We want to build a two-chamber gas oven for bread and pizza, for small bakeries and market stalls. They have bottled gas but no mains power, so it has to work without electricity. Figure on 300 a year. Material, bought parts and labour should come to about €900 together, or the stalls won't buy it.

Each chamber takes one 450 x 650 mm tray, or loaf tins up to 120 mm high, and works at 300 °C. The baker wants to see the bake with the door shut. Doors should stay shut by themselves and need less than 40 N at the handle. People will rest a full tray on an open door, so allow 8 kg at its edge, and 15 kg on each baking surface. Gas comes from a propane regulator at 25 mbar through a 1/2 NPT connection. Heat input should be 8 to 12 kW, and the gas must cut itself off if a flame dies. Owners clean the burners themselves and must not have to open a gas joint to do it. The flue is the usual 100 mm pipe, and the oven's outlet into it shouldn't be narrower than that.

It has to pass an 800 mm doorway and, with the doors shut, stay within 1,000 mm deep and 1,150 mm high. Keep it to 120 kg: two people shift it for cleaning, and after that it must stand still. It gets flour, steam and a wet cloth every day. People squeeze past it, so keep the side panels under 90 °C when it bakes at 300.

# The design

**What the brief turns into**

The worst loads are 100 N at the edge of an open door (8 kg is 78 N) and 200 N on a deck (15 kg is 147 N). Heat sets most of the rest: parts grow, and knobs, valves and gas hose must stay out of the fire.

**Fitting two trays through a doorway**

1. *Chambers stacked.* Side by side, two 450 mm trays alone need 900 mm, and the doorway is 800. Turned end-on, such an oven would still be about 885 mm deep over handles and castors. Stacked, the cabinet is 660 wide, 800 deep and 870 high on 130 mm of floor clearance.
2. *One firebox for both chambers.* It takes 171 mm from the floor plate to the baffle's top. A second one would raise the 1,025 mm overall height to about 1,196, over the limit, and double the valves and burners.
3. *Steel decks.* They are 1.5 mm stainless, 498 x 688 mm, with two folded ribs each. A 20 mm stone of that size weighs about 15 kg (0.34 m² x 0.02 m x 2,200 kg/m³), some 10 kg more per chamber. Half of 200 N on each rib over 497 mm gives 12.4 Nm, or about 130 MPa with no help from the deck sheet.
4. *Two feet and two braked castors.* The feet on the left keep the oven still. To move it, two people lift the left side and roll it on the right.

**Getting heat to both decks**

5. *Gas path.* A 2 mm baffle spreads the flames under the lower deck. Hot gas climbs a 24 mm duct on each side and enters through rows of 16 mm holes. It leaves through slots 120 to 140 mm above each deck, where 120 mm tins cannot cover them, and rises behind the rear lining to the flue.
6. *Room to grow.* The casing is riveted at the front only. Over the 602 mm from there to the flue it grows about 2 mm (602 x 10.5e-6 x 330 K). The top skin's hole is 112 mm round a 103 mm collar.
7. *Insulation.* Sides and back have 32 mm of rock wool, the roof 34 mm. With the casing at 350 °C, 325 K / (0.032/0.055 + 1/10) gives 477 W/m², which puts a side panel near 75 °C.

**Fire without electricity**

8. *Three burners with 1.0 mm jets.* Propane at 25 mbar leaves at about 52 m/s. Each jet passes 1.87 x 0.785e-6 x 52 x 0.85 = 6.5e-5 kg/s, or 3.2 kW at 50 MJ/kg, so three give 9.7 kW. Each burner has 105 ports of 2 mm, 330 mm² in all, which carry 9.8 W/mm².
9. *Flame failure.* Bought valves have a magnet held by a thermocouple, which needs no mains. The probe stands 10 mm from the burner tube.
10. *Cleaning.* Each burner slips over its valve's neck and is kept by one screw. Neck and jet reach 23 mm into it. With hood and bulkhead taken out, it slides back 25 mm and lifts out, which bares the jet while the gas stays connected.
11. *Keeping valves cool.* A sloping bulkhead parts the fire from the valves, with notches for lighting and watching. A bright hood covers valves and knobs. A floor shield steps up over the gas pipe.

**Doors that shut by weight**

12. *A 15° lean instead of a latch.* A door of about 3.6 kg has its centre of mass some 21 mm behind the hinge. The lean moves it back about 23 mm (90 x sin 15°), so an upright door would fall open and need a latch. It opens at 4.5 N (36 N x 21 / 167 mm).
13. *Level when open.* The door turns 105° until a hook on each end plate catches behind a stop. Its back then lies 0.5 mm below the deck, so a tray slides across. 100 N at the edge plus the door's weight give about 21.7 Nm, or 340 N at the hooks' 64 mm lever. One end plate can carry that alone: its hook's neck, about 11 x 2 mm, sees some 110 MPa (340 N x 13 mm / 40 mm³), and 430 yields at 205.
14. *Window and grip.* A 5 mm glass-ceramic pane sits in glass-fibre tape, clear of bare metal. The oak grip leaves 57 mm to the door's face. It is 35 mm thick: with the upper door open, the lower grip passes the upper one with 26 mm for fingers, where 38 mm grips would leave 23. The flap's steel reaches about 90 °C, too hot for a bare pull, so a small oak grip stands 25 mm off it and 28 mm below the sill.

**Making 300 a year for the money**

The cost aim rules out press tools, so almost everything is laser-cut and folded on standard tooling.

- Front, skins, linings, decks and doors: 430 stainless, 0.8 to 2 mm. It stands steam and wet cloths and costs less than 304. Inside radii equal the thickness.
- Frame: S235 sheet and sawn 30 x 30 x 3 angle, welded, then painted with heat-resistant paint.
- Burner tubes: 304 tube, pierced, with one end pressed flat. Venturis, hinge rods, jets and bushes are turned.
- Manifold: half-inch schedule 80 pipe, bent once. Its threads are on bought weld fittings, so none is cut in the pipe.
- Handle brackets: 1,200 a year justify a gravity die. They need draft, fillets and stock on the foot for milling.
- Bought: valves, thermocouples, thermometer, glass, tape, wool, castors, pipe fittings, flue clamp and fasteners.

**Order of assembly**

1. Weld and paint the frame. Fit castors, back wool, floor shield and thermocouples.
2. Weld the oven box, lower it in and rivet it to the jambs.
3. Push in the pressure-tested manifold with its valves and jets. Fit burners, baffle, bulkhead and hood.
4. Place the wool for posts and sills, then push on the welded front and rivet it.
5. Pack the other wool, rivet on the skins and the hot-surface sign, and lay in the decks.
6. Hang doors and flap on their rods, driven in through holes in the posts. Fit clips and plugs, then the thermometer.

**Check against the brief**

The model that follows lacks the thermal cut-outs asked for below, which hold up its release.

- Tray 450 x 650: met. There are 504 mm between the guides and 691 mm of depth at a 25 mm rim.
- Tins 120 mm high: met, with a mouth of 142 mm.
- 300 °C: to be tested.
- View of the bake: to be tested. The window shows 228 x 75 mm inside its tape, but the glass is tinted and there is no lamp.
- Doors: met by calculation, 4.5 N to open and about 20 N to lift, where 40 N is the limit.
- 8 kg on an open door: to be tested. The door stops are 5 mm thick and see an estimated 47 MPa with 200 N on the edge, twice the worst load, against a yield of 235 MPa. At 3 mm they would see 130 (47 x 5²/3²).
- 15 kg on a deck: met by calculation, with a tray bearing on both ribs. They see 130 MPa at 200 N, against a yield of about 180 for 430 stainless at 300 °C.
- Gas: 1/2 NPT is met; 8 to 12 kW is not shown once the oven is hot. The 9.7 kW cold fall to about 8.4 with the gas at 120 °C, or 7.8 on propane's net 46.4 MJ/kg. Jets of 1.05 mm would give a tenth more; the bore must be settled from the gas flow measured hot, before release.
- No mains power: met.
- Flame cut-off: to be tested. Each valve has its own probe beside the first ports.
- Cleaning without opening a gas joint: met.
- Flue 100 mm clear: met. Collar and roof hole are both 101 mm wide; a 96 mm hole, on whose edge the pipe could stand, would be 4 mm too narrow. Instead a clamp with a 1.5 mm band comes with the oven. It goes round the pipe 55 mm from its end and rests on the collar's rim. Like the pipe, it is not drawn in the model.
- Doorway 800: met, 660 mm wide and about 720 with a castor swung sideways.
- Depth and height: met, 885 and 1,025 mm of the 1,000 and 1,150 allowed.
- 120 kg: to be tested, at an estimated 114 kg. Skins, casing, linings, front and door faces are 0.8 mm; at 1 mm they would weigh 11 kg more (7.1 m² x 0.2 mm x 7.7 g/cm³) and bring the oven to 125. At 114 there are only 6 kg to spare, on an estimate, so the first oven must be weighed with its cut-outs on.
- Moved by two people: to be tested. The left side takes about 540 N to lift, 270 N each.
- Standing still: to be tested. Two fixed feet and two wheel brakes hold it.
- Flour, steam and wet cloths: to be tested. Front, skins and doors are 430 stainless, the feet are painted and the grips are oiled oak.
- Side panels under 90 °C: to be tested, estimated at 75 °C.
- €900: not costed. Material, bought parts and labour hours must be priced before release. Folded sheet, 430 stainless, one firebox, lighting by hand and latch-free doors serve it.

**Weak spots**

- The knobs sit behind the flap and there is no thermostat. I estimate 72 °C at the knobs with the decks at 300, and 120 °C if the oven is left at full fire. With no air moving, a harsher estimate gives 220 °C. Measure this on the first oven. A thermal cut-out beside each valve, in the thermocouple's lead, must shut the gas before the knob passes 80 °C (60 K over a 20 °C room, usual for plastic) or the valve 150 °C. This need is missed so far. The estimate of 72 °C leaves the cut-out only 8 °C, so its place and setting have to be worked out from what is measured, and the first oven must also bake at 300 without tripping it.
- The gas inlet may reach 100 °C at full fire, so it needs a metal hose.

- Jambs and lintels form the mouth's walls, so the inner edges of the front run hot. A hot-surface sign on the header, just above the mouth, warns of them, as is usual on ovens.
- The doors have no damper. One that is let go lands on its stops with about 3.2 J, which may bend stops of 3 mm. They are 5 mm thick, with hooks to match, and must survive that drop and then hold a full tray, by test.

design.py (build123d, millimetres) builds the pieces and their assembly, and ends with product, the parts list, where each made piece names the folder of its shop programs. Its other words: bodies: what moves as one, the first standing still; joins: how the copies of a body hold; joints: a tree, each at 0 in the pose drawn; after: joints that move first; holds_by: the pair that keeps a setting, or hand, or load; stops: copies that meet at the end of a range; cables: drawn only; order: each copy with the way it comes from, and how far; show: about six seconds of the product at work; carries: the load of its use; yearly: how many are made in a year; spec: the ratings, loads, sizes and flows of such a product. Part 1 of 2:

FILE: design.py
"""Two-chamber gas deck oven. x across, y back from the ridge of the front border, z up from the floor."""
from math import atan2, cos, degrees, pi, radians, sin, sqrt, tan

from build123d import *


HALF, DEPTH, TOP, LOW = 330, 800, 1000, 130
SKIN, MEDIUM, HEAVY, PLATE = 0.8, 1.5, 2, 3  # sheet gauges, all deburred after cutting

# Front: a mitred border that rises to a ridge and falls again toward the opening
BEVEL, BEVEL_DROP, FACE_DROP = 19, 10, 5
RETURN, SIDE_RETURN, RELIEF, WELD_GAP = 26, 56, 2, 0.8
OPEN, OPEN_LOW, OPEN_TOP = 270, 168, 882
STRIP_L, STRIP_W = 100, 7
SILL_Z, STOREY, SILL_FACE = 383, 266, 33
SILL_DEEP, SILL_RISE = 38, 14.5  # its top rises to just under the shut door's heel
LEDGE_Y, LEDGE_Z, LEDGE_HALF = 34, 12, 250  # the wall that shuts a sill behind
SILLS = [SILL_Z, SILL_Z + STOREY]
DIAL_D, DIAL_Z, DIAL_SWEEP, TICKS = 82, 933, 285, 41
STEM_D, STEM_L, DIAL_GAP = 6, 200, 2  # the gap lets the taper thread turn until the dial is upright
NPT_4, NPT_4_PITCH = 13.7, 1.411  # the thermometer's 1/4 NPT

# Doors, measured from the crease: y into the door, z up its face
LEAN, CREASE_Y, CREASE_RISE = 15, 10, 42
DOOR_HALF, DOOR_H, DOOR_T, HEEL = 260, 186, 32, 22
HEEL_LIP, BACK_RIM, BACK_FROM = 12, 10, 12
WINDOW_W, WINDOW_LOW, WINDOW_H, REVEAL = 234, 43, 81, 8
WINDOW_Z = WINDOW_LOW + WINDOW_H / 2
GLASS_W, GLASS_H, GLASS_T = 254, 100, 5  # lap and thickness
GASKET_SHOWS = 3
CLAMP_W, CLAMP_H = 284, 130
WELL_W, WELL_H = CLAMP_W + 2 + 2 * MEDIUM, CLAMP_H + 2 + 2 * MEDIUM
STANDOFF_D, STANDOFF_L = 7.1, 12  # M4 clinch standoffs
FIXING_X, FIXING_Z, FIXING_SIDE = 100, 57, 134
FIXINGS = [(s * x, z) for s in (-1, 1) for x, z in ((FIXING_X, -FIXING_Z), (FIXING_SIDE, 0), (FIXING_X, FIXING_Z))]
GASKET_T = (STANDOFF_L - MEDIUM - GLASS_T) / 2
GLASS_Y, CLAMP_Y = REVEAL + MEDIUM + GASKET_T, REVEAL + STANDOFF_L
BACK_RIVET_Y, BACK_RIVET_ZS = 20, (35, 160)

# Hinges
PIVOT_Y, PIVOT_Z = 13, 3  # up at the crease and well in front of the door's weight, which holds it shut
SPACER_D, SPACER_WALL, SPACER_L = 14, 1.5, 6.5
ROD_D, ROD_HOLE, ROD_HALF = 10, 10.3, 280
GROOVE_D, GROOVE_W, GROOVE_X = 8, 1.05, 268.5  # for DIN 6799 size 8, reached from the front
ACCESS_D = 13  # plugged holes in the posts' sides, through which a rod is driven out
BUSH_D, BUSH_GRIP, BUSH_BORE, BUSH_L = 13, 0.08, 10.2, 6  # the grip is that of a knurl
BUSH_FLANGE, BUSH_FLANGE_T = 16, 1.5
STAY_R, HOOK_H, HOOK_W = 60, 14, 14  # the quadrant stay on each end plate

# Handles
BRACKET_X, BRACKET_Z, REACH = 148, 145, 75  # low on its strip, for 26 of finger room under sill and header
BRACKET_W, BRACKET_L, BRACKET_T, NECK_T = 24, 46, 5, 9
SOCKET_D, SCREW_PITCH = 35, 26
NUT_PLATE_W, NUT_PLATE_L, NUT_PLATE_T, NUT_PLATE_UP = 30, 56, 4, 9.5
NUT_PLATE_HOLES = [s * SCREW_PITCH / 2 - NUT_PLATE_UP for s in (-1, 1)]
DRAFT, CAST_R, FOOT_STOCK = 2, 3, 2
GRIP_D, GRIP_END_D, GRIP_FLAT = 35, 33, 48
GRIP_HALF = BRACKET_X - BRACKET_W / 2
RINGS, RING_D, RING_DEEP = (21, 42), 3, 1.2
SOCKET_BORE, SOCKET_DEEP, TENON_D, TENON_L = 26, 19, 24.5, 16
GRIP_SCREW_L, GRIP_SCREW_HEAD, PILOT_D, PILOT_L = 35, 8, 2.8, 30  # a 4 mm wood screw draws each socket onto its shoulder

# Burner flap, measured like the doors from its lower edge
FLAP_LEAN, FLAP_Y, FLAP_Z, FLAP_H = 28, 6, 190, 160
FLAP_HALF = DOOR_HALF + BUSH_FLANGE_T
FLAP_SIDE, FLAP_SIDE_L, FLAP_HEM = 30, 135, 10
FLAP_PIVOT_Y, FLAP_PIVOT_Z, FLAP_OPEN = 21, 14, 125.5
SIGHT_D, SIGHT_Z, BURNER_PITCH = 24, 74, 167
PULL_Z, PULL_HALF, PULL_W, PULL_RIVET = 115, 51, 22, 30
PULL_REACH, PULL_GRIP_D = 38, 22  # 25 for fingers behind the oak

# Frame
ANGLE, FRAME_FRONT, JAMB_BACK = 30, 12, 98
STOP_W, STOP_T, STOP_LEG, STOP_FROM, LIP_LAP = 16, 5, 9, 62, 10
FRAME_X, FRAME_BACK, FRAME_LOW, FRAME_TOP = HALF - 2 * SKIN, DEPTH - 3 * SKIN, LOW + SKIN, TOP - SKIN
JAMB_X, FLOOR = OPEN + SKIN, FRAME_LOW + PLATE
BAY_BACK, BAY_LOW, BAY_TOP = FRAME_BACK - ANGLE, FRAME_LOW + ANGLE, FRAME_TOP - ANGLE
MID_Y, MID_Z = (FRAME_FRONT + FRAME_BACK) / 2, (FRAME_LOW + FRAME_TOP - SKIN) / 2
VENT_L, VENT_W, VENT_Y = 70, 10, 470
VENT_PITCH, VENT_GRID = (110, 70), (4, 6)
INTAKE_YS = (70, 95, 152, 182)  # more vents, under the knobs, valves and venturis
PIPE_VENT_Y, PIPE_VENTS = 435, 9  # and a row under the gas pipe
PAD_L, PAD_W, PAD_T = 60, 40, 10
SKIN_LAP, SKIN_FRONT = 12, 40

# Supports: two feet on the left, two castors on the right
LEG_H = FRAME_LOW - PAD_T
FOOT_X, FOOT_YS = -323, (100, 680)
FOOT_TOP, FOOT_SOLE, FOOT_DEEP = 81, 51, 42
CASTOR_X, CASTOR_YS = 304, (57, 760)
WHEEL_D, WHEEL_W, TRAIL = 100, 32, 32
CASTOR_THREAD, CASTOR_STEM = 10, 15  # M10 x 15

# Oven box
CASING_X, CASING_BACK, ROOF, LAP = 295, 765, 965, 20
LINING_LOW, DUCT, HOOD_Y, HOOD_Z = 260, 17, 640, 915
CASING_MID, CHAMBER_BACK = (JAMB_BACK + CASING_BACK - SKIN) / 2, CASING_BACK - 2 * SKIN - DUCT
WOOL_X, WOOL_Y = CASING_X + 2 * SKIN, CASING_BACK + SKIN
HOLE_D, HOLE_PITCH, HOLE_COUNT = 16, 56, 10
HOLE_ROWS = (350, 520, 570, 800, 850)
OUTLET_L, OUTLET_H, OUTLET_RISE = 48, 20, 130  # above the tallest tins
OUTLET_PITCH, OUTLET_COUNT = 62, 8
RUNNER_W, RUNNER_FRONT, GUIDE_W, GUIDE_H = 46, 105, 18, 32
DECK_HALF, DECK_FRONT, DECK_RIM, DECK_APRON = 249, 56, 20, 56
DECK_BACK, DECK_RISE = CHAMBER_BACK - 2, 61
DECKS = [z + DECK_RISE for z in SILLS]  # half a millimetre above the back of the open door
RIB, RIB_PITCH = 16, 230
BAFFLE_Z, BAFFLE_FRONT = 305, 215
BAFFLE_GRID, BAFFLE_PITCH = (2, 8), (BURNER_PITCH, HOLE_PITCH)
FLUE_Y, FLUE_H, FLUE_SEAM = 700, 60, 0.2
FLUE_D = 101  # a 100 mm flue pipe enters the collar, and hangs on its rim by a clamp
FLOOR_HALF, FLOOR_SLOT, FLOOR_PITCH, FLOOR_SLOTS = 288, (70, 20), 85, 5
FLOOR_SLOT_Y, RAIL_SLIT = 460, 8
TUNNEL_X, TUNNEL_FRONT, TUNNEL_H = 222, 130, 80  # the floor shield's step over the gas pipe
TAG_W, TAG_H, TAG_Z, TAG_PITCH = 100, 60, 850, 84
SIGN_W, SIGN_H, SIGN_X, SIGN_Z, SIGN_PITCH = 70, 50, -170, 930, 56

# Manifold and valves
PIPE_D, PIPE_WALL, PIPE_BEND = 21.3, 3.7, 45  # 1/2 inch pipe, schedule 80
NPT_2_PITCH, INLET_STUB, INLET_HEX, INLET_HEX_L, INLET_THREAD = 1.814, 12, 22, 20, 18  # the inlet's 1/2 NPT is on a weld nipple
NPT_8, NPT_8_PITCH, NPT_8_GRIP = 10.3, 0.941, 6  # the valves' 1/8 NPT is in weld bosses, and is made up with sealant
BOSS_D, BOSS_H, BOSS_HOLE = 16, 8, 7
INLET_L, ANCHOR_HALF = INLET_STUB + INLET_HEX_L + INLET_THREAD, 25
PIPE_X, PIPE_Y, PIPE_Z = 250, 105, 182
PIPE_START, PIPE_END, PIPE_HOLE = -215, 778, 28
LUG_X, LUG_W, LUG_H = 92, 40, 56  # clear of a valve that is being screwed in
LUG_SCREW, LUG_HOLE = 20, 5.5
SHIELD_HALF, SHIELD_LOW, SHIELD_TOP, VISOR, CHEEK_LOW = 214, 194, 280, 55, 200
PEEP_Z, LEAD_SLIT = 259, 5  # holes for lighting, in line with the sight holes
VALVE_D, VALVE_BACK, VALVE_NECK, NECK_D, VALVE_BORE = 24, 22, 18, 17, 5
PLUG_D, KNOB_D = 14, 36

# Burners for about 10 kW together, on propane at 25 mbar
BURNER_Z, BURNER_XS = 215, [-BURNER_PITCH, 0, BURNER_PITCH]
JET_D, JET_BORE, JET_WALL = 1, 4, 2
JET_HEX, JET_HEAD, JET_SHANK = 11, 6, 10
JET_THREAD, JET_PITCH, JET_RELIEF = 8, 1, (6.4, 2)
VENTURI_Y, VENTURI_D, VENTURI_L = 128, 27, 70
NOSE_D, NOSE_L = 24.5, 37  # the air shutter slides on it
SPIGOT_D, SPIGOT_L, DIFFUSER_D = 21.6, 8, 19
MOUTH_D, MOUTH_L, THROAT_D, THROAT_END = 18, 38, 12, 48
MOUTH_LEAD, KEEPER_Y = 1.5, 6  # an M4 screw on the valve's neck keeps the burner on
AIR_D, AIR_Y = 12, 29
SHUTTER_D, SHUTTER_WALL, SHUTTER_L, SHUTTER_Y = 33, 4, 14, 19
TUBE_D, TUBE_WALL, TUBE_L, FLAT_L = 25, 1.5, 535, 40
FLAT_W = pi * (TUBE_D - TUBE_WALL) / 2 + TUBE_WALL
PORT_D, PORT_ANGLE = 2, 60
PORT_FIRST, PORT_PITCH, PORT_COUNT = 54, 8, 50
PORTS = [(PORT_FIRST + k * PORT_PITCH, a) for a in (-PORT_ANGLE, PORT_ANGLE) for k in range(PORT_COUNT)]
PORTS += [(PORT_FIRST, k * PORT_ANGLE / 3) for k in range(-2, 3)]  # these carry the flame across
RAIL_FRONT, RAIL_BACK, RAIL_REAR = PIPE_Y + PIPE_D / 2 + PLATE, 227, 723
RAIL_HALF, RAIL_RISE, NOTCH_W, PROBE_R = 210, 26, 28, 25
PROBE_X, PROBE_Z = PROBE_R * sin(radians(PORT_ANGLE)), BURNER_Z + PROBE_R * cos(radians(PORT_ANGLE))

# Bulkhead between the fire and the valves
BULKHEAD_HALF, BULKHEAD_KNEE, BULKHEAD_FOOT = 218, 125, 12
WING_X, WING_Y, WING_LOW, LIGHTING_L = 266, 102, 210, 42

# Blind rivets of 4 mm; at assembly a drill is run through both holes
RIVET_HOLE, RIVET_X, RIVET_Y = 4.2, 208, 19
POST_RIVETS = (270, 525, 793)
SKIN_PITCH_X, SKIN_PITCH_Y, SKIN_PITCH_Z = 150, 250, 300
RIVET_EDGE, LAP_RIVET_Y, TOP_RIVET_Y = 18, 48, 34
LINING_RIVET_X, LINING_RIVETS = 287, (320, 610, 900)
DENT_D = 7  # where a tail presses into wool

X, Y, Z = Vector(1, 0, 0), Vector(0, 1, 0), Vector(0, 0, 1)
SIDES = (-1, 1)
ON_FLOOR = (Align.CENTER, Align.CENTER, Align.MIN)
ALONG_Y = Rot(X=-90)  # z to the back, -y up


def facing(x, y, z, way):
    """A place whose z axis points along way."""
    return Plane((x, y, z), z_dir=way).location


DOOR_OPEN = 90 + LEAN
DOORS = [Pos(0, CREASE_Y, z + CREASE_RISE) * Rot(X=-LEAN) for z in SILLS]
FLAP = Pos(0, FLAP_Y, FLAP_Z) * Rot(X=-FLAP_LEAN)
HINGES = [at * Pos(0, PIVOT_Y, PIVOT_Z) for at in DOORS] + [FLAP * Pos(0, FLAP_PIVOT_Y, FLAP_PIVOT_Z)]
WINDOWS = [at * Pos(0, 0, WINDOW_Z) for at in DOORS]
BRACKETS = [at * Pos(s * BRACKET_X, 0, BRACKET_Z) * Rot(X=90) * Rot(Z=90 + 90 * s) for at in DOORS for s in SIDES]
LINTELS = [Pos(0, 0, OPEN_TOP + SKIN - k * STOREY) for k in range(3)]
INWARD = Plane((0, 0, 0), x_dir=-X, z_dir=Y)  # a pan's face toward the front, its flanges to the back
HEADER_TILT = degrees(atan2(FACE_DROP, TOP - BEVEL - OPEN_TOP))
HEADER = Pos(0, FACE_DROP, OPEN_TOP) * Rot(X=90 + HEADER_TILT)  # on the header's face, y up, z out
DIAL = HEADER * Pos(0, DIAL_Z - OPEN_TOP)
GAUGE = DIAL * Pos(0, 0, DIAL_GAP)
SIGN = HEADER * Pos(SIGN_X, SIGN_Z - OPEN_TOP)
MITRE_RUN, MITRE_RISE = HALF - BEVEL - OPEN - RELIEF, TOP - BEVEL - OPEN_TOP - RELIEF
STRIPS = [HEADER * Pos(s * (OPEN + RELIEF + MITRE_RUN / 2), RELIEF + MITRE_RISE / 2)
          * Rot(Z=-s * degrees(atan2(MITRE_RUN, MITRE_RISE))) * Pos(-s * (STRIP_W / 2 + 0.5), -RELIEF) for s in SIDES]
FEET = [Pos(FOOT_X, y, 0) for y in FOOT_YS]
CASTORS = [Pos(CASTOR_X, y, 0) for y in CASTOR_YS]
VALVES = [Pos(x, PIPE_Y, BURNER_Z) for x in BURNER_XS]
BOSS_TOP = PIPE_D / 2 + BOSS_H
VALVE_SEAT = PIPE_Z + BOSS_TOP - BURNER_Z
INLET = Pos(PIPE_X, FRAME_BACK, PIPE_Z) * ALONG_Y
BURNERS = [Pos(x, VENTURI_Y, BURNER_Z) * ALONG_Y for x in BURNER_XS]
LUGS = [Pos(s * LUG_X, RAIL_FRONT, PIPE_Z) for s in SIDES]
LUG_SCREWS = [at * facing(0, 0, LUG_SCREW, -Y) for at in LUGS]
TAG = Pos(0, FRAME_BACK + SKIN, TAG_Z) * ALONG_Y

ROW_Y = [MID_Y + k * SKIN_PITCH_Y for k in (-1, 0, 1)]
ROW_Z = [MID_Z + k * SKIN_PITCH_Z for k in (-1, 0, 1)]
EDGE_X, EDGE_Y, EDGE_ZS = FRAME_X - RIVET_EDGE, FRAME_BACK - RIVET_EDGE, (FRAME_LOW + RIVET_EDGE, 2 * MID_Z - FRAME_LOW - RIVET_EDGE)
SIDE_SPOTS = [(y, z) for y in ROW_Y for z in EDGE_ZS] + [(EDGE_Y, z) for z in ROW_Z]
JAMB_ROWS = {  # through 2.8 mm
    "linings": [facing(s * LINING_RIVET_X, JAMB_BACK - HEAVY, z, -Y) for s in SIDES for z in LINING_RIVETS],
    "left post": [facing(-OPEN, RIVET_Y, z, X) for z in POST_RIVETS],
    "right post": [facing(OPEN, RIVET_Y, z, -X) for z in POST_RIVETS],
    "header": [facing(s * RIVET_X, RIVET_Y, OPEN_TOP, -Z) for s in SIDES],
    "sills": [facing(s * RIVET_X, RIVET_Y, z - SILL_FACE, -Z) for z in SILLS for s in SIDES],
}
FRAME_ROWS = {  # through 3.8 mm
    "threshold": [facing(s * RIVET_X, RIVET_Y, OPEN_LOW, Z) for s in SIDES],
    "back": [facing(s * x, FRAME_BACK + SKIN, z, Y) for s in SIDES for x, zs in ((EDGE_X, ROW_Z), (SKIN_PITCH_X, EDGE_ZS)) for z in zs],
    "left": [facing(SKIN - HALF, y, z, -X) for y, z in SIDE_SPOTS],
    "right": [facing(HALF - SKIN, y, z, X) for y, z in SIDE_SPOTS],
    "top": [facing(s * x, y, TOP, Z) for s in SIDES for x, ys in ((EDGE_X, ROW_Y), (SKIN_PITCH_X, (TOP_RIVET_Y, EDGE_Y))) for y in ys],
}
SHORT_ROWS = {  # through 1.6 mm
    "left lap": [facing(-HALF, LAP_RIVET_Y, z, -X) for z in ROW_Z],
    "right lap": [facing(HALF, LAP_RIVET_Y, z, X) for z in ROW_Z],
    "tag": [TAG * Pos(s * TAG_PITCH / 2, 0, SKIN) for s in SIDES],
    "sign": [SIGN * Pos(s * SIGN_PITCH / 2, 0, SKIN) for s in SIDES],
}
RIVET_ROWS = {"Jamb rivet": JAMB_ROWS, "Frame rivet": FRAME_ROWS, "Short rivet": SHORT_ROWS}
JAMB_RIVETS, FRAME_RIVETS, SHORT_RIVETS = (sum(rows.values(), []) for rows in RIVET_ROWS.values())
PULL_RIVETS = [FLAP * facing(s * PULL_RIVET, -HEAVY, PULL_Z, -Y) for s in SIDES]


# Features that many pieces share

def section(points, t, radii=()):
    """The section of a folded sheet that lies to the left of the points; inside radii are t unless given."""
    face = [Vector(*p) for p in points]
    left = [Z.cross(b - a).normalized() for a, b in zip(face, face[1:])]
    back = [p + (a + b) * (t / (1 + a.dot(b))) for p, a, b in zip(face, left[:1] + left, left + left[-1:])]
    with BuildSketch() as s:
        Polygon(*face, *reversed(back), align=None)
        for k, r in enumerate(radii or [t] * (len(face) - 2), 1):
            inner, outer = (back[k], face[k]) if left[k - 1].cross(left[k]).Z > 0 else (face[k], back[k])
            fillet(s.vertices().sort_by_distance(inner)[0], r)
            fillet(s.vertices().sort_by_distance(outer)[0], r + t)
    return s.sketch


def folded(points, length, t=SKIN, plane=Plane.YZ, radii=()):
    """A folded length of sheet, centred on the plane of its section."""
    with BuildPart() as p:
        with BuildSketch(plane.offset(-length / 2)):
            add(section(points, t, radii))
        extrude(amount=length, dir=plane.z_dir)
    return p.part


def flanged(corners, heights, t):
    """A flat on z = 0, corners anticlockwise, with a flange of the given height bent up from each edge."""
    with BuildPart() as p:
        with BuildSketch():
            Polygon(*corners, align=None)
        extrude(amount=t)
        for a, b, height in zip(corners, corners[1:] + corners[:1], heights):
            if height:
                edge = Vector(*b) - Vector(*a)
                with BuildSketch(Plane(b, x_dir=edge.cross(Z), z_dir=-edge)):
                    add(section([(-t, 0), (2 * t, 0), (2 * t, height)], t))
                    split(bisect_by=Plane.YZ)
                extrude(amount=edge.length, dir=-edge.normalized())
    return p.part


def pan(width, length, heights, t=SKIN):
    """A pan of these outside sizes, with flanges at -y, +x, +y and -x."""
    y0, x1, y1, x0 = (s * (size / 2 - (2 * t if h else 0)) for s, size, h in zip((-1, 1, 1, -1), (length, width) * 2, heights))
    return flanged([(x0, y0), (x1, y0), (x1, y1), (x0, y1)], heights, t)


def block(x0, x1, y0, y1, z0, z1, mode=Mode.ADD):
    with Locations((x0, y0, z0)):
        Box(x1 - x0, y1 - y0, z1 - z0, align=Align.MIN, mode=mode)


def holes(d, places, depth=12):
    """Holes along each place's z axis, reaching depth both ways."""
    with Locations(*places):
        Cylinder(d / 2, 2 * depth, mode=Mode.SUBTRACT)


def rivet_holes(at=Pos()):
    holes(RIVET_HOLE, [at.inverse() * r for r in JAMB_RIVETS + FRAME_RIVETS + SHORT_RIVETS], 5)


def turned(*outline):
    """A solid of revolution about z from its (radius, z) outline."""
    with BuildPart() as p:
        with BuildSketch(Plane.XZ):
            Polygon(*outline, align=None)
        revolve(axis=Axis.Z)
    return p.part


def ring(d, wall, length):
    with BuildPart() as p:
        Cylinder(d / 2, length)
        Hole(d / 2 - wall)
    return p.part


def angle_bar(length, mitred=False):
    """Stock angle along z, heel on the axis; mitres run across the leg along x."""
    with BuildPart() as p:
        with BuildSketch():
            Rectangle(ANGLE, PLATE, align=Align.MIN)
            Rectangle(PLATE, ANGLE, align=Align.MIN)
        extrude(amount=length / 2, both=True)
        for s in SIDES if mitred else ():
            split(bisect_by=Plane((0, 0, s * length / 2), z_dir=(-1, 0, -s)))
    return p.part


def riveted(part, at=Pos()):
    """The piece with the holes of the rivets that pass through it where it stands."""
    with BuildPart() as p:
        add(part)
        rivet_holes(at)
    return p.part


# Frame: one weldment with its feet, in heat-resistant dark paint

BASE = Pos(0, 0, FRAME_LOW)
SIDE_RAILS = [Plane((s * FRAME_X, MID_Y, FRAME_TOP), x_dir=-s * X, z_dir=-s * Y).location for s in SIDES]
FRONT_RAIL = Plane((0, FRAME_FRONT, FRAME_TOP), x_dir=Y, z_dir=-X).location
REAR_RAIL = Plane((0, FRAME_BACK, FRAME_TOP), x_dir=-Y, z_dir=X).location

THRESHOLD = Plane((0, FRAME_FRONT, OPEN_LOW - SKIN), x_dir=Y, z_dir=-X).location
UPRIGHTS = [Pos(s * FRAME_X, FRAME_BACK, (BAY_LOW + BAY_TOP) / 2) * Rot(Z=225 - 45 * s) for s in SIDES]
LIP = LINTELS[0].inverse() * DOORS[1] * Pos(0, DOOR_T, DOOR_H - LIP_LAP)  # the lower edge of a lintel's lip
ANCHOR_TOP = PIPE_Z + ANCHOR_HALF


def intakes():
    with BuildSketch() as s:
        with Locations(*[(0, y) for y in INTAKE_YS]), GridLocations(VENT_PITCH[0], 0, VENT_GRID[0], 1):
            SlotOverall(VENT_L, VENT_W)
    return s.sketch

def make_base():
    """A tab on its rear flange holds the gas inlet by its hexagon, and lets it slide as the pipe grows."""
    x, y, start = FRAME_X - 2 * PLATE, FRAME_BACK - 2 * PLATE, JAMB_BACK + 1
    with BuildPart() as p:
        add(flanged([(-x, FRAME_FRONT), (x, FRAME_FRONT), (x, start), (x, y), (-x, y), (-x, start)], (0, 0, ANGLE, ANGLE, ANGLE, 0), PLATE))
        with BuildSketch():
            with Locations((0, VENT_Y)), GridLocations(*VENT_PITCH, *VENT_GRID):
                SlotOverall(VENT_L, VENT_W)
            with Locations((PIPE_X, PIPE_VENT_Y)), GridLocations(*VENT_PITCH, 1, PIPE_VENTS):
                SlotOverall(VENT_L, VENT_W)
            add(intakes())
        extrude(amount=PLATE, mode=Mode.SUBTRACT)
        block(PIPE_X - ANCHOR_HALF, PIPE_X + ANCHOR_HALF, FRAME_BACK - PLATE, FRAME_BACK, ANGLE, ANCHOR_TOP - FRAME_LOW)
        with BuildSketch(Plane(BASE.inverse() * INLET)):
            RegularPolygon((INLET_HEX + 0.5) / 2, 6, major_radius=False)
        extrude(amount=-PLATE, mode=Mode.SUBTRACT)
        holes(CASTOR_THREAD + 2, CASTORS)
        rivet_holes(BASE)
    return p.part


def make_jamb(side):
    """It ends at the casing, so that wool lies between it and the skin; a tongue at its cool front edge carries the top rails."""
    with BuildPart() as p:
        with BuildSketch(Plane.XY.offset(FLOOR)):
            add(section([(WOOL_X, JAMB_BACK), (JAMB_X, JAMB_BACK), (JAMB_X, FRAME_FRONT)], HEAVY))
        extrude(amount=BAY_TOP - FLOOR, dir=Z)
        block(JAMB_X, JAMB_X + HEAVY, FRAME_FRONT + PLATE, FRAME_FRONT + ANGLE, BAY_TOP, FRAME_TOP - PLATE)
        holes(ROD_HOLE, [at * facing(JAMB_X, 0, 0, X) for at in HINGES])
        rivet_holes()
        if side < 0:
            mirror(about=Plane.YZ, mode=Mode.REPLACE)
    return p.part


def make_lintel():
    y, z = LIP.position.Y, LIP.position.Z
    with BuildPart() as p:
        add(folded([(FRAME_FRONT, 0), (y - z * tan(radians(LEAN)), 0), (y, z)], 2 * JAMB_X, HEAVY))
        with Locations(*[(s * JAMB_X, 0) for s in SIDES]):
            Box(4 * SKIN, 2 * (RETURN + 1), 4 * HEAVY, mode=Mode.SUBTRACT)  # room for the posts
        rivet_holes(LINTELS[0])
    return p.part


def make_door_stop():
    """The shut door leans on its front and the open door's stay hooks behind it; its leg shuts the gap beside the stay."""
    low, top = PLATE - HEEL, DOOR_H - LIP_LAP - 2
    with BuildPart() as p:
        with BuildSketch(Plane.XZ) as s:
            Polygon((0, low), (0, top), (-STOP_W, top), (-STOP_W, STOP_FROM), (-STOP_LEG, STOP_FROM), (-STOP_LEG, low), align=None)
            fillet([v for v in s.vertices() if v.X < 0], 1.5)
        extrude(amount=STOP_T / 2, both=True)
    return p.part


def make_sill_back():
    """It stands on a lintel and shuts in the sill's wool; its ledge keeps the deck from sliding forward."""
    top = LEDGE_Z + SILL_FACE - SKIN - 3 * HEAVY
    corners = [(-JAMB_X, 0), (JAMB_X, 0), (JAMB_X, top), (LEDGE_HALF, top), (-LEDGE_HALF, top), (-JAMB_X, top)]
    with BuildPart() as p:
        add(INWARD * flanged(corners, (0, 0, 0, DECK_FRONT - 2 - LEDGE_Y, 0, 0), HEAVY))
    return p.part


def make_threshold():
    return riveted(angle_bar(2 * JAMB_X), THRESHOLD)


def make_upright():
    return riveted(angle_bar(BAY_TOP - BAY_LOW), UPRIGHTS[1])


def make_side_rail():
    return riveted(angle_bar(FRAME_BACK - FRAME_FRONT, True), SIDE_RAILS[1])


def make_cross_rail(at):
    return riveted(angle_bar(2 * FRAME_X, True), at)


def make_castor_plate():
    with BuildPart() as p:
        Box(PAD_L, PAD_W, PAD_T, align=ON_FLOOR)
        Hole(CASTOR_THREAD / 2)
    return p.part


def make_burner_cradle():
    """The wall in front carries the manifold; the wall behind guides the burners and holds the thermocouples."""
    axis = BURNER_Z - FLOOR
    with BuildPart() as p:
        add(folded([(RAIL_FRONT, axis), (RAIL_FRONT, 0), (RAIL_BACK, 0), (RAIL_BACK, axis + RAIL_RISE)], 2 * RAIL_HALF, HEAVY))
        with BuildSketch(Plane.XZ.offset(-RAIL_FRONT)):
            with Locations(*[(x, axis) for x in BURNER_XS]):
                RectangleRounded(NOTCH_W, NOTCH_W, 5)
        extrude(amount=-HEAVY, mode=Mode.SUBTRACT)
        with BuildSketch(Plane.XZ.offset(-RAIL_BACK)):
            with Locations(*[(x, axis + RAIL_RISE) for x in BURNER_XS]):
                SlotCenterToCenter(2 * RAIL_RISE, TUBE_D + 1, rotation=90)
            with Locations(*[(x + PROBE_X, PROBE_Z - FLOOR) for x in BURNER_XS]):
                Circle(8.5 / 2)
        extrude(amount=HEAVY, mode=Mode.SUBTRACT)
        extrude(intakes(), HEAVY, mode=Mode.SUBTRACT)
        holes(5.4, [Pos(0, 0, -FLOOR) * at for at in LUG_SCREWS])  # for M4 clinch nuts
    return p.part


def make_burner_rail():
    """The burners' flat ends lie in its notches: they slide as they grow, and to come off the valves."""
    axis = BURNER_Z - FLOOR
    with BuildPart() as p:
        add(folded([(-ANGLE, 0), (0, 0), (0, axis + RAIL_RISE / 2)], 2 * RAIL_HALF, HEAVY))
        with BuildSketch(Plane.XZ):
            with Locations(*[(x, axis - TUBE_WALL) for x in BURNER_XS]):
                RectangleRounded(FLAT_W + 4, RAIL_RISE, TUBE_WALL, align=(Align.CENTER, Align.MIN))
        extrude(amount=HEAVY, mode=Mode.SUBTRACT)
    return p.part


def make_foot():
    r = 2 * PLATE
    corners = [(r - FOOT_SOLE, r), (-r, r), (-r, FRAME_LOW), (r - FOOT_TOP, FRAME_LOW)]
    with BuildPart() as p:
        add(INWARD * flanged(corners, (FOOT_DEEP, FOOT_DEEP, 0, FOOT_DEEP), PLATE))
    return p.part


# Front

def border(outer, inner, deep=RETURN):
    """The show face of a border piece as (depth, distance) points, from the outside of the oven to the opening."""
    ridge = outer - BEVEL if outer > inner else outer + BEVEL
    return [(deep, outer), (BEVEL_DROP, outer), (0, ridge), (FACE_DROP, inner), (RETURN, inner)]


def mitre(outer, inner):
    """The seam at a right-hand corner, as (x, z) from the opening outward."""
    s = 1 if outer > inner else -1
    return [(OPEN + RELIEF, inner + s * RELIEF), (HALF - BEVEL, outer - s * BEVEL), (HALF - RELIEF, outer - s * RELIEF)]


def weld_gap(side, outer, up, normal):
    """Cuts a bevel's mitre square to the sheet, which leaves a groove for the weld."""
    ridge, run = Vector(side * (HALF - BEVEL), 0, outer - up * BEVEL), Vector(side * BEVEL, BEVEL_DROP, up * BEVEL)
    with Locations(Plane(ridge, x_dir=run, z_dir=normal)):
        Box(run.length, WELD_GAP, 3 * SKIN, align=(Align.MIN, Align.CENTER, Align.CENTER), mode=Mode.SUBTRACT)


def make_post(side):
    upper, lower = mitre(TOP, OPEN_TOP), mitre(LOW, OPEN_LOW)
    with BuildPart() as p:
        with BuildSketch(Plane.XY.offset(LOW)):
            add(section([(x, y) for y, x in reversed(border(HALF, OPEN, SIDE_RETURN))], SKIN))
        extrude(amount=TOP - LOW, dir=Z)
        with BuildSketch(Plane.XZ):
            Polygon((OPEN, OPEN_LOW), (OPEN + RELIEF, OPEN_LOW), *lower, (HALF, LOW + RELIEF),
                    (HALF, TOP - RELIEF), *reversed(upper), (OPEN + RELIEF, OPEN_TOP), (OPEN, OPEN_TOP), align=None)
        extrude(amount=2 * SIDE_RETURN, both=True, mode=Mode.INTERSECT)
        block(FRAME_X, HALF, RETURN, SIDE_RETURN, TOP - SKIN_LAP - 0.5, TOP, Mode.SUBTRACT)  # room for the top skin
        holes(ACCESS_D, [at * facing(HALF, 0, 0, X) for at in HINGES])
        with BuildSketch(Plane.YZ.offset(OPEN)):
            with Locations(*[(at.position.Y + RETURN / 2, at.position.Z) for at in HINGES]):
                SlotCenterToCenter(RETURN, ROD_D + 2)
        extrude(amount=SKIN, mode=Mode.SUBTRACT)
        for outer, s in ((TOP, 1), (LOW, -1)):
            weld_gap(1, outer, s, (BEVEL_DROP, -BEVEL, 0))
        rivet_holes()
        if side < 0:
            mirror(about=Plane.YZ, mode=Mode.REPLACE)
    return p.part


def make_crosspiece(outer, inner):
    """The header or the bottom rail, mitred to the posts."""
    seam, up = mitre(outer, inner), 1 if outer > inner else -1
    end = [(OPEN, inner), (OPEN, inner + up * RELIEF), *seam, (HALF - RELIEF, outer)]
    with BuildPart() as p:
        add(folded(border(outer, inner)[::up], 2 * HALF))
        with BuildSketch(Plane.XZ):
            Polygon(*end, *[(-x, z) for x, z in reversed(end)], align=None)
        extrude(amount=2 * RETURN, both=True, mode=Mode.INTERSECT)
        for s in SIDES:
            weld_gap(s, outer, up, (0, -BEVEL, up * BEVEL_DROP))
        rivet_holes()
        if outer == TOP:
            holes(NPT_4 + 0.3, [DIAL])
    return p.part


def make_header():
    return make_crosspiece(TOP, OPEN_TOP)


def make_bottom_rail():
    return make_crosspiece(LOW, OPEN_LOW)


def make_seam_strip():
    with BuildPart() as p:
        with BuildSketch():
            SlotOverall(STRIP_L, STRIP_W, rotation=90)
        extrude(amount=SKIN)
    return p.part


def make_sill():
    outline = [(SILL_DEEP, SILL_RISE), (FACE_DROP, 0), (FACE_DROP, -SILL_FACE), (RETURN, -SILL_FACE)]
    return riveted(folded(outline, 2 * OPEN), Pos(0, 0, SILL_Z))


# Skins

SIDE_SKINS = [Pos(0, 0, MID_Z) * Rot(Y=90 - 90 * s) for s in SIDES]
TOP_SKIN_L = DEPTH - RETURN - 0.5
TOP_SKIN = Pos(0, DEPTH - TOP_SKIN_L / 2, TOP) * Rot(Y=180)


def make_side_skin():
    x, y = HALF - SKIN, DEPTH - SKIN
    with BuildPart() as p:
        add(folded([(x, SKIN_FRONT), (x, y), (x - SKIN_LAP, y)], 2 * (MID_Z - FRAME_LOW), plane=Plane.XY))
        rivet_holes(SIDE_SKINS[1])
    return p.part


def make_back_skin():
    with BuildPart() as p:
        block(SKIN - FRAME_X, FRAME_X - SKIN, FRAME_BACK, FRAME_BACK + SKIN, FRAME_LOW, FRAME_TOP - SKIN)
        holes(PIPE_HOLE, [INLET])
        rivet_holes()
    return p.part


def make_top_skin():
    with BuildPart() as p:
        add(pan(2 * HALF, TOP_SKIN_L, (0, SKIN_LAP, SKIN_LAP, SKIN_LAP)))
        holes(FLUE_D + 11, [TOP_SKIN.inverse() * Pos(0, FLUE_Y, TOP)])  # the collar moves back as the casing grows
        rivet_holes(TOP_SKIN)
    return p.part


def make_rating_plate():
    with BuildPart() as p:
        with BuildSketch():
            RectangleRounded(TAG_W, TAG_H, 3)
        extrude(amount=SKIN)
        with GridLocations(TAG_PITCH, 0, 2, 1):
            Hole(RIVET_HOLE / 2)
    return p.part


def make_hot_sign():
    """The hot-surface symbol printed on it is not drawn"""
    with BuildPart() as p:
        with BuildSketch():
            RectangleRounded(SIGN_W, SIGN_H, 3)
        extrude(amount=SKIN)
        with GridLocations(SIGN_PITCH, 0, 2, 1):
            Hole(RIVET_HOLE / 2)
    return p.part


def make_side_wool():
    with BuildPart() as p:
        block(0, FRAME_X - WOOL_X, JAMB_BACK - HEAVY, BAY_BACK, BAY_LOW, BAY_TOP)
    return p.part


def make_post_wool():
    """Drawn with the dents that rivets and castor stem press into it."""
    half, back = (FRAME_X - JAMB_X - HEAVY) / 2, JAMB_BACK - HEAVY
    with BuildPart() as p:
        block(-half, half, FRAME_FRONT + 2, back, FLOOR, BAY_TOP)
        chamfer(p.edges().filter_by(Axis.Z).group_by(Axis.Y)[-1], HEAVY)
        holes(2 * ROD_D, [at * Rot(Y=90) for at in HINGES], half)
        holes(12, [facing(0, back, z, X) for z in LINING_RIVETS] + [facing(0, CASTOR_YS[0], FLOOR, X)], half)
        holes(DENT_D, [facing(s * half, y, z, X) for s in SIDES for y, row in ((RIVET_Y, POST_RIVETS), (LAP_RIVET_Y, ROW_Z)) for z in row], 3)
    return p.part


def make_sill_wool():
    front, low = FACE_DROP + SKIN, SKIN + HEAVY - SILL_FACE
    with BuildPart() as p:
        with BuildSketch(Plane.YZ):
            Polygon((front, low), (LEDGE_Y, low), (LEDGE_Y, LEDGE_Z - 0.5), (front, -1.5), align=None)
        extrude(amount=OPEN, both=True)
        holes(DENT_D, [(s * RIVET_X, RIVET_Y, low) for s in SIDES], 3)
    return p.part


def make_back_wool():
    room = ANCHOR_HALF + 3
    with BuildPart() as p:
        block(-WOOL_X, WOOL_X, WOOL_Y, FRAME_BACK, BAY_LOW, BAY_TOP)
        holes(PIPE_HOLE, [INLET], 2 * ANGLE)
        holes(DENT_D, SHORT_ROWS["tag"], 6)
        block(PIPE_X - room, PIPE_X + room, FRAME_BACK - PLATE, FRAME_BACK, BAY_LOW, PIPE_Z + room, Mode.SUBTRACT)
    return p.part


def make_top_wool():
    with BuildPart() as p:
        block(-WOOL_X, WOOL_X, JAMB_BACK, WOOL_Y, ROOF, FRAME_TOP)
        holes(FLUE_D + 3, [(0, FLUE_Y, TOP)], FLUE_H)
    return p.part


def make_header_wool():
    with BuildPart() as p:
        block(-JAMB_X, JAMB_X, FRAME_FRONT + ANGLE, JAMB_BACK, OPEN_TOP + SKIN + HEAVY, FRAME_TOP)
        holes(STEM_D + 2, [DIAL], STEM_L)
    return p.part


# Oven box

LININGS = [Pos(0, CASING_MID, 0) * Rot(Z=90 - 90 * s) for s in SIDES]
RUNNERS = [Pos(s * OPEN, (RUNNER_FRONT + DECK_BACK + 1) / 2, z - DECK_RIM) * Rot(Z=90 - 90 * s) for s in SIDES for z in (BAFFLE_Z, *DECKS)]
DECK_TOPS = [Pos(0, (DECK_FRONT + DECK_BACK) / 2, z) for z in DECKS]
FLOOR_FRONT, FLOOR_BACK = RAIL_BACK + 2, CASING_BACK - 5


def make_casing_side():
    with BuildPart() as p:
        block(0, SKIN, JAMB_BACK, CASING_BACK - 2 * SKIN, 0, ROOF - SKIN - FLOOR)
    return p.part


def make_casing_back():
    x, height = CASING_X + 2 * SKIN, ROOF - 2 * SKIN - FLOOR
    with BuildPart() as p:
        with BuildSketch():
            add(section([(x, -LAP), (x, 0), (-x, 0), (-x, -LAP)], SKIN))
        extrude(amount=height, dir=Z)
        holes(PIPE_HOLE, [facing(PIPE_X, 0, PIPE_Z - FLOOR, Y)])
    return p.part


def make_casing_roof():
    x, front, back, wall = CASING_X + SKIN, JAMB_BACK + 2 * SKIN, CASING_BACK - SKIN, OPEN - 0.5
    with BuildPart() as p:
        add(Rot(Y=180) * flanged([(-x, front), (-wall, front), (wall, front), (x, front), (x, back), (-x, back)], (0, ROOF - OPEN_TOP + PLATE, 0, 0, LAP, 0), SKIN))
        holes(FLUE_D, [(0, FLUE_Y, 0)])
        stem = DIAL * Pos(0, 0, -JAMB_BACK)
        holes(STEM_D + 4, [facing(0, JAMB_BACK, stem.position.Z - ROOF, Y)])
    return p.part


def make_side_lining():
    y = CASING_MID - JAMB_BACK
    with BuildPart() as p:
        with BuildSketch(Plane.XY.offset(LINING_LOW)):
            add(section([(CASING_X, y), (OPEN, y), (OPEN, -y), (CASING_X, -y)], SKIN))
        extrude(amount=ROOF - SKIN - LINING_LOW, dir=Z)
        with BuildSketch(Plane.YZ.offset(OPEN)):
            with Locations(*[(0, z) for z in HOLE_ROWS]), GridLocations(HOLE_PITCH, 0, HOLE_COUNT, 1):
                Circle(HOLE_D / 2)
        extrude(amount=SKIN, mode=Mode.SUBTRACT)
        for at in LININGS:  # rivets at the front, plug welds at the back
            rivet_holes(at)
    return p.part


def make_rear_lining():
    """The exhaust duct: shut below, with an outlet row high in each chamber and a hood under the flue."""
    low = BAFFLE_Z - DECK_RIM
    with BuildPart() as p:
        add(folded([(HOOD_Y, ROOF - SKIN), (HOOD_Y, HOOD_Z), (CHAMBER_BACK, HOOD_Z), (CHAMBER_BACK, low), (CASING_BACK - SKIN, low)], 2 * OPEN))
        with BuildSketch(Plane.XZ.offset(-CHAMBER_BACK)):
            with Locations(*[(0, z + OUTLET_RISE) for z in DECKS]), GridLocations(OUTLET_PITCH, 0, OUTLET_COUNT, 1):
                SlotOverall(OUTLET_L, OUTLET_H)
        extrude(amount=-SKIN, mode=Mode.SUBTRACT)
    return p.part


def make_runner():
    """Its step centres the deck, and leads trays past the door stops."""
    outline = [(-MEDIUM, GUIDE_H + LAP), (-MEDIUM, GUIDE_H), (-GUIDE_W, GUIDE_H), (-GUIDE_W, 0), (-RUNNER_W, 0)]
    return folded(outline, DECK_BACK + 1 - RUNNER_FRONT, MEDIUM, Plane.XZ)


def make_deck():
    return pan(2 * DECK_HALF, DECK_BACK - DECK_FRONT, (DECK_APRON, DECK_RIM, DECK_RIM, DECK_RIM), MEDIUM)


def make_deck_rib():
    return folded([(RIB, 0), (0, 0), (0, -RIB)], 2 * (DECK_HALF - 4), MEDIUM)


def make_floor_shield():
    """Bright sheet that keeps the fire's glow off base and castors, and steps up over the gas pipe;
    air rises through its slots under the burners, and round the pipe past the step's rim."""
    right = TUNNEL_X - 2 * SKIN
    step = [(FLOOR_HALF, TUNNEL_H - DECK_RIM), (FLOOR_HALF, TUNNEL_H), (TUNNEL_X, TUNNEL_H), (TUNNEL_X, DECK_RIM), (right, DECK_RIM)]
    with BuildPart() as p:
        with BuildSketch(Plane.XZ.offset(-TUNNEL_FRONT)):
            add(section(step, SKIN))
        extrude(amount=FLOOR_BACK - 2 * SKIN - TUNNEL_FRONT, dir=Y)
        block(right, FLOOR_HALF, TUNNEL_FRONT, FLOOR_FRONT + 2 * SKIN, 0, DECK_RIM + 2 * SKIN, Mode.SUBTRACT)
        with Locations(Pos((right - FLOOR_HALF) / 2, (FLOOR_FRONT + FLOOR_BACK) / 2, DECK_RIM) * Rot(Y=180)):
            add(pan(right + FLOOR_HALF, FLOOR_BACK - FLOOR_FRONT, (DECK_RIM, DECK_RIM, DECK_RIM, 0)))
        with BuildSketch():
            with Locations((0, FLOOR_SLOT_Y)), GridLocations(BURNER_PITCH, FLOOR_PITCH, len(BURNER_XS), FLOOR_SLOTS):
                SlotOverall(*FLOOR_SLOT, rotation=90)
            with Locations((0, RAIL_REAR - HEAVY / 2)):
                SlotOverall(2 * RAIL_HALF + RAIL_SLIT, RAIL_SLIT)  # the burner rail stands up through it
        extrude(amount=DECK_RIM, mode=Mode.SUBTRACT)
    return p.part

def make_baffle():
    with BuildPart() as p:
        add(pan(2 * DECK_HALF, DECK_BACK - BAFFLE_FRONT, [DECK_RIM] * 4, HEAVY))
        with GridLocations(*BAFFLE_PITCH, *BAFFLE_GRID):
            Hole(HOLE_D / 2)
    return p.part


def make_flue_collar():
    """Socket for a 100 mm flue pipe, rolled and seam welded."""
    with BuildPart() as p:
        add(ring(FLUE_D + 2 * SKIN, SKIN, FLUE_H))
        Box(FLUE_D, FLUE_SEAM, FLUE_H, align=(Align.MIN, Align.CENTER, Align.CENTER), mode=Mode.SUBTRACT)
    return p.part


# Doors

SKIN_HALF = DOOR_HALF - HEAVY
PANEL_W = SKIN_HALF - WINDOW_W / 2

SCREW_SPOTS = [(s * BRACKET_X, BRACKET_Z + k * SCREW_PITCH / 2) for s in SIDES for k in SIDES]
DOOR_RIVETS = [facing(s * DOOR_HALF, BACK_RIVET_Y, z, s * X) for s in SIDES for z in BACK_RIVET_ZS]


def make_upper_strip():
    low = WINDOW_LOW + WINDOW_H
    with BuildPart() as p:
        add(folded([(DOOR_T, DOOR_H), (0, DOOR_H), (0, low), (REVEAL, low)], 2 * SKIN_HALF))
        holes(4.5, [facing(x, 0, z, Y) for x, z in SCREW_SPOTS], 3)
    return p.part


def make_lower_strip():
    return folded([(REVEAL, WINDOW_LOW), (0, WINDOW_LOW), (0, 0), (DOOR_T, -HEEL), (DOOR_T, HEEL_LIP - HEEL)], 2 * SKIN_HALF)


def make_door_panel():
    return pan(PANEL_W, WINDOW_H, (REVEAL, REVEAL, REVEAL, 0))


def make_end_plate():
    """Its back runs out into a quadrant stay, whose hook lies behind the door stop when the door is level."""
    pivot, back = Vector(PIVOT_Y, PIVOT_Z), DOOR_T - PIVOT_Y
    face = back + STOP_T
    root = sqrt(STAY_R ** 2 - face ** 2)
    hook = [(face + HOOK_W, root - 2), (face + HOOK_W, root + HOOK_H), (face, root + HOOK_H), (face, root)]
    hook = [pivot + Vector(*spot).rotate(Axis.Z, -DOOR_OPEN) for spot in hook]
    start = pivot + Vector(back, sqrt(STAY_R ** 2 - back ** 2))
    with BuildPart() as p:
        with BuildSketch(Plane.YZ) as s:
            with BuildLine():
                Polyline(start, (DOOR_T, DOOR_H), (0, DOOR_H), (0, 0), (DOOR_T, -HEEL), (DOOR_T, HEEL_LIP - HEEL), *hook)
                RadiusArc(hook[-1], start, -STAY_R)
            make_face()
            fillet(s.vertices(), 2 * SKIN)
            with Locations(pivot):
                Circle(BUSH_D / 2, mode=Mode.SUBTRACT)
            with Locations(*[(BACK_RIVET_Y, z) for z in BACK_RIVET_ZS]):
                Circle(RIVET_HOLE / 2, mode=Mode.SUBTRACT)
        extrude(amount=HEAVY / 2, both=True)
    return p.part


def make_door_back():
    """The inner pan, riveted between the end plates; its rims keep it from buckling, and it laps the window frame's"""
    x, low, high = SKIN_HALF - 2 * MEDIUM, HEEL_LIP - HEEL + 2 * MEDIUM, DOOR_H - SKIN - 2 * MEDIUM
    corners = [(-x, low), (x, low), (x, BACK_FROM), (x, high), (-x, high), (-x, BACK_FROM)]
    with BuildPart() as p:
        add(Plane.XZ.offset(-DOOR_T) * flanged(corners, (BACK_RIM, 0, LAP, BACK_RIM, LAP, 0), MEDIUM))
        with Locations((0, DOOR_T, WINDOW_Z)):
            Box(CLAMP_W + 1, DOOR_T, CLAMP_H + 1, mode=Mode.SUBTRACT)
        holes(RIVET_HOLE, DOOR_RIVETS)
    return p.part


def make_door_wool():
    with BuildPart() as p:
        block(5 - SKIN_HALF, SKIN_HALF - 5, REVEAL, DOOR_T - MEDIUM, PIVOT_Z + ROD_D / 2 + 1, DOOR_H - SKIN - 2 * MEDIUM)
        with Locations((0, 0, WINDOW_Z)):
            Box(WELL_W, 2 * DOOR_T, WELL_H, mode=Mode.SUBTRACT)
    return p.part


def make_window_frame():
    """A pan whose rims shut off the wool; the welds in its corners are not drawn"""
    with BuildPart() as p:
        add(pan(WELL_W, WELL_H, [DOOR_T - MEDIUM - REVEAL] * 4, MEDIUM))
        Box(WINDOW_W - 2 * SKIN, WINDOW_H - 2 * SKIN, DOOR_T, mode=Mode.SUBTRACT)
        holes(STANDOFF_D, FIXINGS)
    return p.part


def make_gasket():
    """Tape of 4 mm folded round the pane's edge, drawn as the standoffs let it be squeezed."""
    with BuildPart() as p:
        with BuildSketch(Plane.XY.offset(-GASKET_T)):
            RectangleRounded(GLASS_W + 2 * GASKET_T, GLASS_H + 2 * GASKET_T, 3 + GASKET_T)
            Rectangle(WINDOW_W - 2 * GASKET_SHOWS, WINDOW_H - 2 * GASKET_SHOWS, mode=Mode.SUBTRACT)
        extrude(amount=GLASS_T + 2 * GASKET_T)
        add(make_glass(), mode=Mode.SUBTRACT)
    return p.part


def make_glass():
    with BuildPart() as p:
        with BuildSketch():
            RectangleRounded(GLASS_W, GLASS_H, 3)
        extrude(amount=GLASS_T)
    return p.part


def make_retainer():
    """Clamps the glass"""
    with BuildPart() as p:
        with BuildSketch():
            RectangleRounded(CLAMP_W, CLAMP_H, 2)
            Rectangle(WINDOW_W, WINDOW_H, mode=Mode.SUBTRACT)
        extrude(amount=HEAVY)
        holes(5, FIXINGS)
    return p.part


def bracket_casting(stock):
    """The bracket as cast, parted at x = 0, with stock under its foot."""
    with BuildPart() as p:
        with BuildSketch(Plane.YZ) as s:
            with Locations((0, -stock)):
                Rectangle(BRACKET_L, BRACKET_T + stock, align=(Align.CENTER, Align.MIN))
            Rectangle(NECK_T, REACH, align=(Align.CENTER, Align.MIN))
            with Locations((0, REACH)):
                Circle(SOCKET_D / 2)
            fillet([v for v in s.vertices() if abs(abs(v.X) - NECK_T / 2) < 0.01], CAST_R)
        extrude(amount=BRACKET_W / 2, both=True, taper=DRAFT)
        fillet(p.faces().sort_by(Axis.X)[0].edges().filter_by(lambda e: e.center().Z > BRACKET_T - 1), CAST_R)
        with BuildSketch(Plane.XY.offset(-stock)):
            Rectangle(2 * BRACKET_L, 2 * BRACKET_L)
            SlotOverall(BRACKET_L - 0.5, BRACKET_W + 0.5, rotation=90, mode=Mode.SUBTRACT)
        extrude(amount=BRACKET_T + stock + 1, mode=Mode.SUBTRACT)
        with BuildSketch(Plane((BRACKET_W / 2, 0, REACH), z_dir=-X)):
            Circle(SOCKET_BORE / 2)
        extrude(amount=SOCKET_DEEP, taper=DRAFT, mode=Mode.SUBTRACT)
        fillet(p.edges().filter_by(lambda e: abs(e.center().X - BRACKET_W / 2 + SOCKET_DEEP) < 0.01 and e.is_closed), CAST_R)
    return p.part


def make_bracket():
    with BuildPart() as p:
        add(bracket_casting(FOOT_STOCK))
        split(bisect_by=Plane.XY)
        holes(4.5, [(0, s * SCREW_PITCH / 2) for s in SIDES])
        with Locations(facing(-BRACKET_W / 2, 0, REACH, -X)):
            CounterSinkHole(4.5 / 2, GRIP_SCREW_HEAD / 2, counter_sink_angle=90)
    return p.part


def make_nut_plate():
    """Clamped behind the door's skin, it spreads the bracket's load"""
    with BuildPart() as p:
        Box(NUT_PLATE_L, NUT_PLATE_W, NUT_PLATE_T, align=ON_FLOOR)
        with Locations(*[(x, 0) for x in NUT_PLATE_HOLES]):
            Hole(4 / 2)  # M4
    return p.part


def make_handle():
    end = GRIP_HALF + TENON_L
    half = [(GRIP_D / 2, GRIP_FLAT), (GRIP_END_D / 2, GRIP_HALF), (TENON_D / 2, GRIP_HALF), (TENON_D / 2, end - 1), (TENON_D / 2 - 1, end),
            (PILOT_D / 2, end), (PILOT_D / 2, end - PILOT_L), (0, end - PILOT_L - 0.3 * PILOT_D)]
    with BuildPart() as p:
        with BuildSketch(Plane.XZ):
            Polygon(*[(r, -z) for r, z in reversed(half)], *half, align=None)
            with Locations(*[(GRIP_D / 2 - RING_DEEP + RING_D / 2, s * z) for s in SIDES for z in RINGS]):
                Circle(RING_D / 2, mode=Mode.SUBTRACT)
        revolve(axis=Axis.Z)
    return p.part


def make_bush():
    r, bore = (BUSH_D + BUSH_GRIP) / 2, BUSH_BORE / 2
    return turned((bore, -BUSH_L), (r - 0.4, -BUSH_L), (r, 1 - BUSH_L), (r, 0), (BUSH_FLANGE / 2, 0), (BUSH_FLANGE / 2, BUSH_FLANGE_T), (bore, BUSH_FLANGE_T))


def make_hinge_rod():
    r, g = ROD_D / 2, GROOVE_D / 2
    half = [(r, GROOVE_X), (g, GROOVE_X), (g, GROOVE_X + GROOVE_W), (r, GROOVE_X + GROOVE_W), (r, ROD_HALF - 1), (r - 1, ROD_HALF), (0, ROD_HALF)]
    return turned(*[(x, -z) for x, z in reversed(half)], *half)


def make_spacer():
    return ring(SPACER_D, SPACER_WALL, SPACER_L)


# Burner flap

def make_flap():
    """The top flange is just so deep that it leans on the lintel's lip."""
    top = (LINTELS[2] * LIP).inverse() * FLAP * Pos(0, 0, FLAP_H)
    deep = -top.position.Y / cos(radians(FLAP_LEAN - LEAN))
    x, low, high = FLAP_HALF - 2 * MEDIUM, 2 * MEDIUM, FLAP_H - 2 * MEDIUM
    corners = [(-x, low), (x, low), (x, FLAP_SIDE_L), (x, high), (-x, high), (-x, FLAP_SIDE_L)]
    with BuildPart() as p:
        add(INWARD * flanged(corners, (FLAP_HEM, FLAP_SIDE, 0, deep, 0, FLAP_SIDE), MEDIUM))
        holes(SIGHT_D, [facing(burner, 0, SIGHT_Z, Y) for burner in BURNER_XS])
        holes(RIVET_HOLE, [facing(s * PULL_RIVET, 0, PULL_Z, Y) for s in SIDES])
        holes(ROD_HOLE, [facing(s * FLAP_HALF, FLAP_PIVOT_Y, FLAP_PIVOT_Z, X) for s in SIDES])
    return p.part


def make_pull():
    """Its legs hold the oak grip clear of the hot flap."""
    x, end = PULL_HALF, PULL_REACH + PULL_W / 2
    with BuildPart() as p:
        add(folded([(x, -end), (x, 0), (-x, 0), (-x, -end)], PULL_W, HEAVY, Plane.XY))
        fillet(p.edges().filter_by(Axis.X).group_by(Axis.Y)[0], 8)
        holes(RIVET_HOLE, [facing(s * PULL_RIVET, 0, 0, Y) for s in SIDES])
        with Locations(*[facing(s * x, -PULL_REACH, 0, s * X) for s in SIDES]):
            CounterSinkHole(4.5 / 2, GRIP_SCREW_HEAD / 2, counter_sink_angle=90)
    return p.part


def make_flap_grip():
    r, end, pilot = PULL_GRIP_D / 2, PULL_HALF - HEAVY, PILOT_D / 2
    half = [(r, end), (pilot, end), (pilot, end - GRIP_SCREW_L), (0, end - GRIP_SCREW_L - 0.3 * PILOT_D)]
    return turned(*[(x, -z) for x, z in reversed(half)], *half)
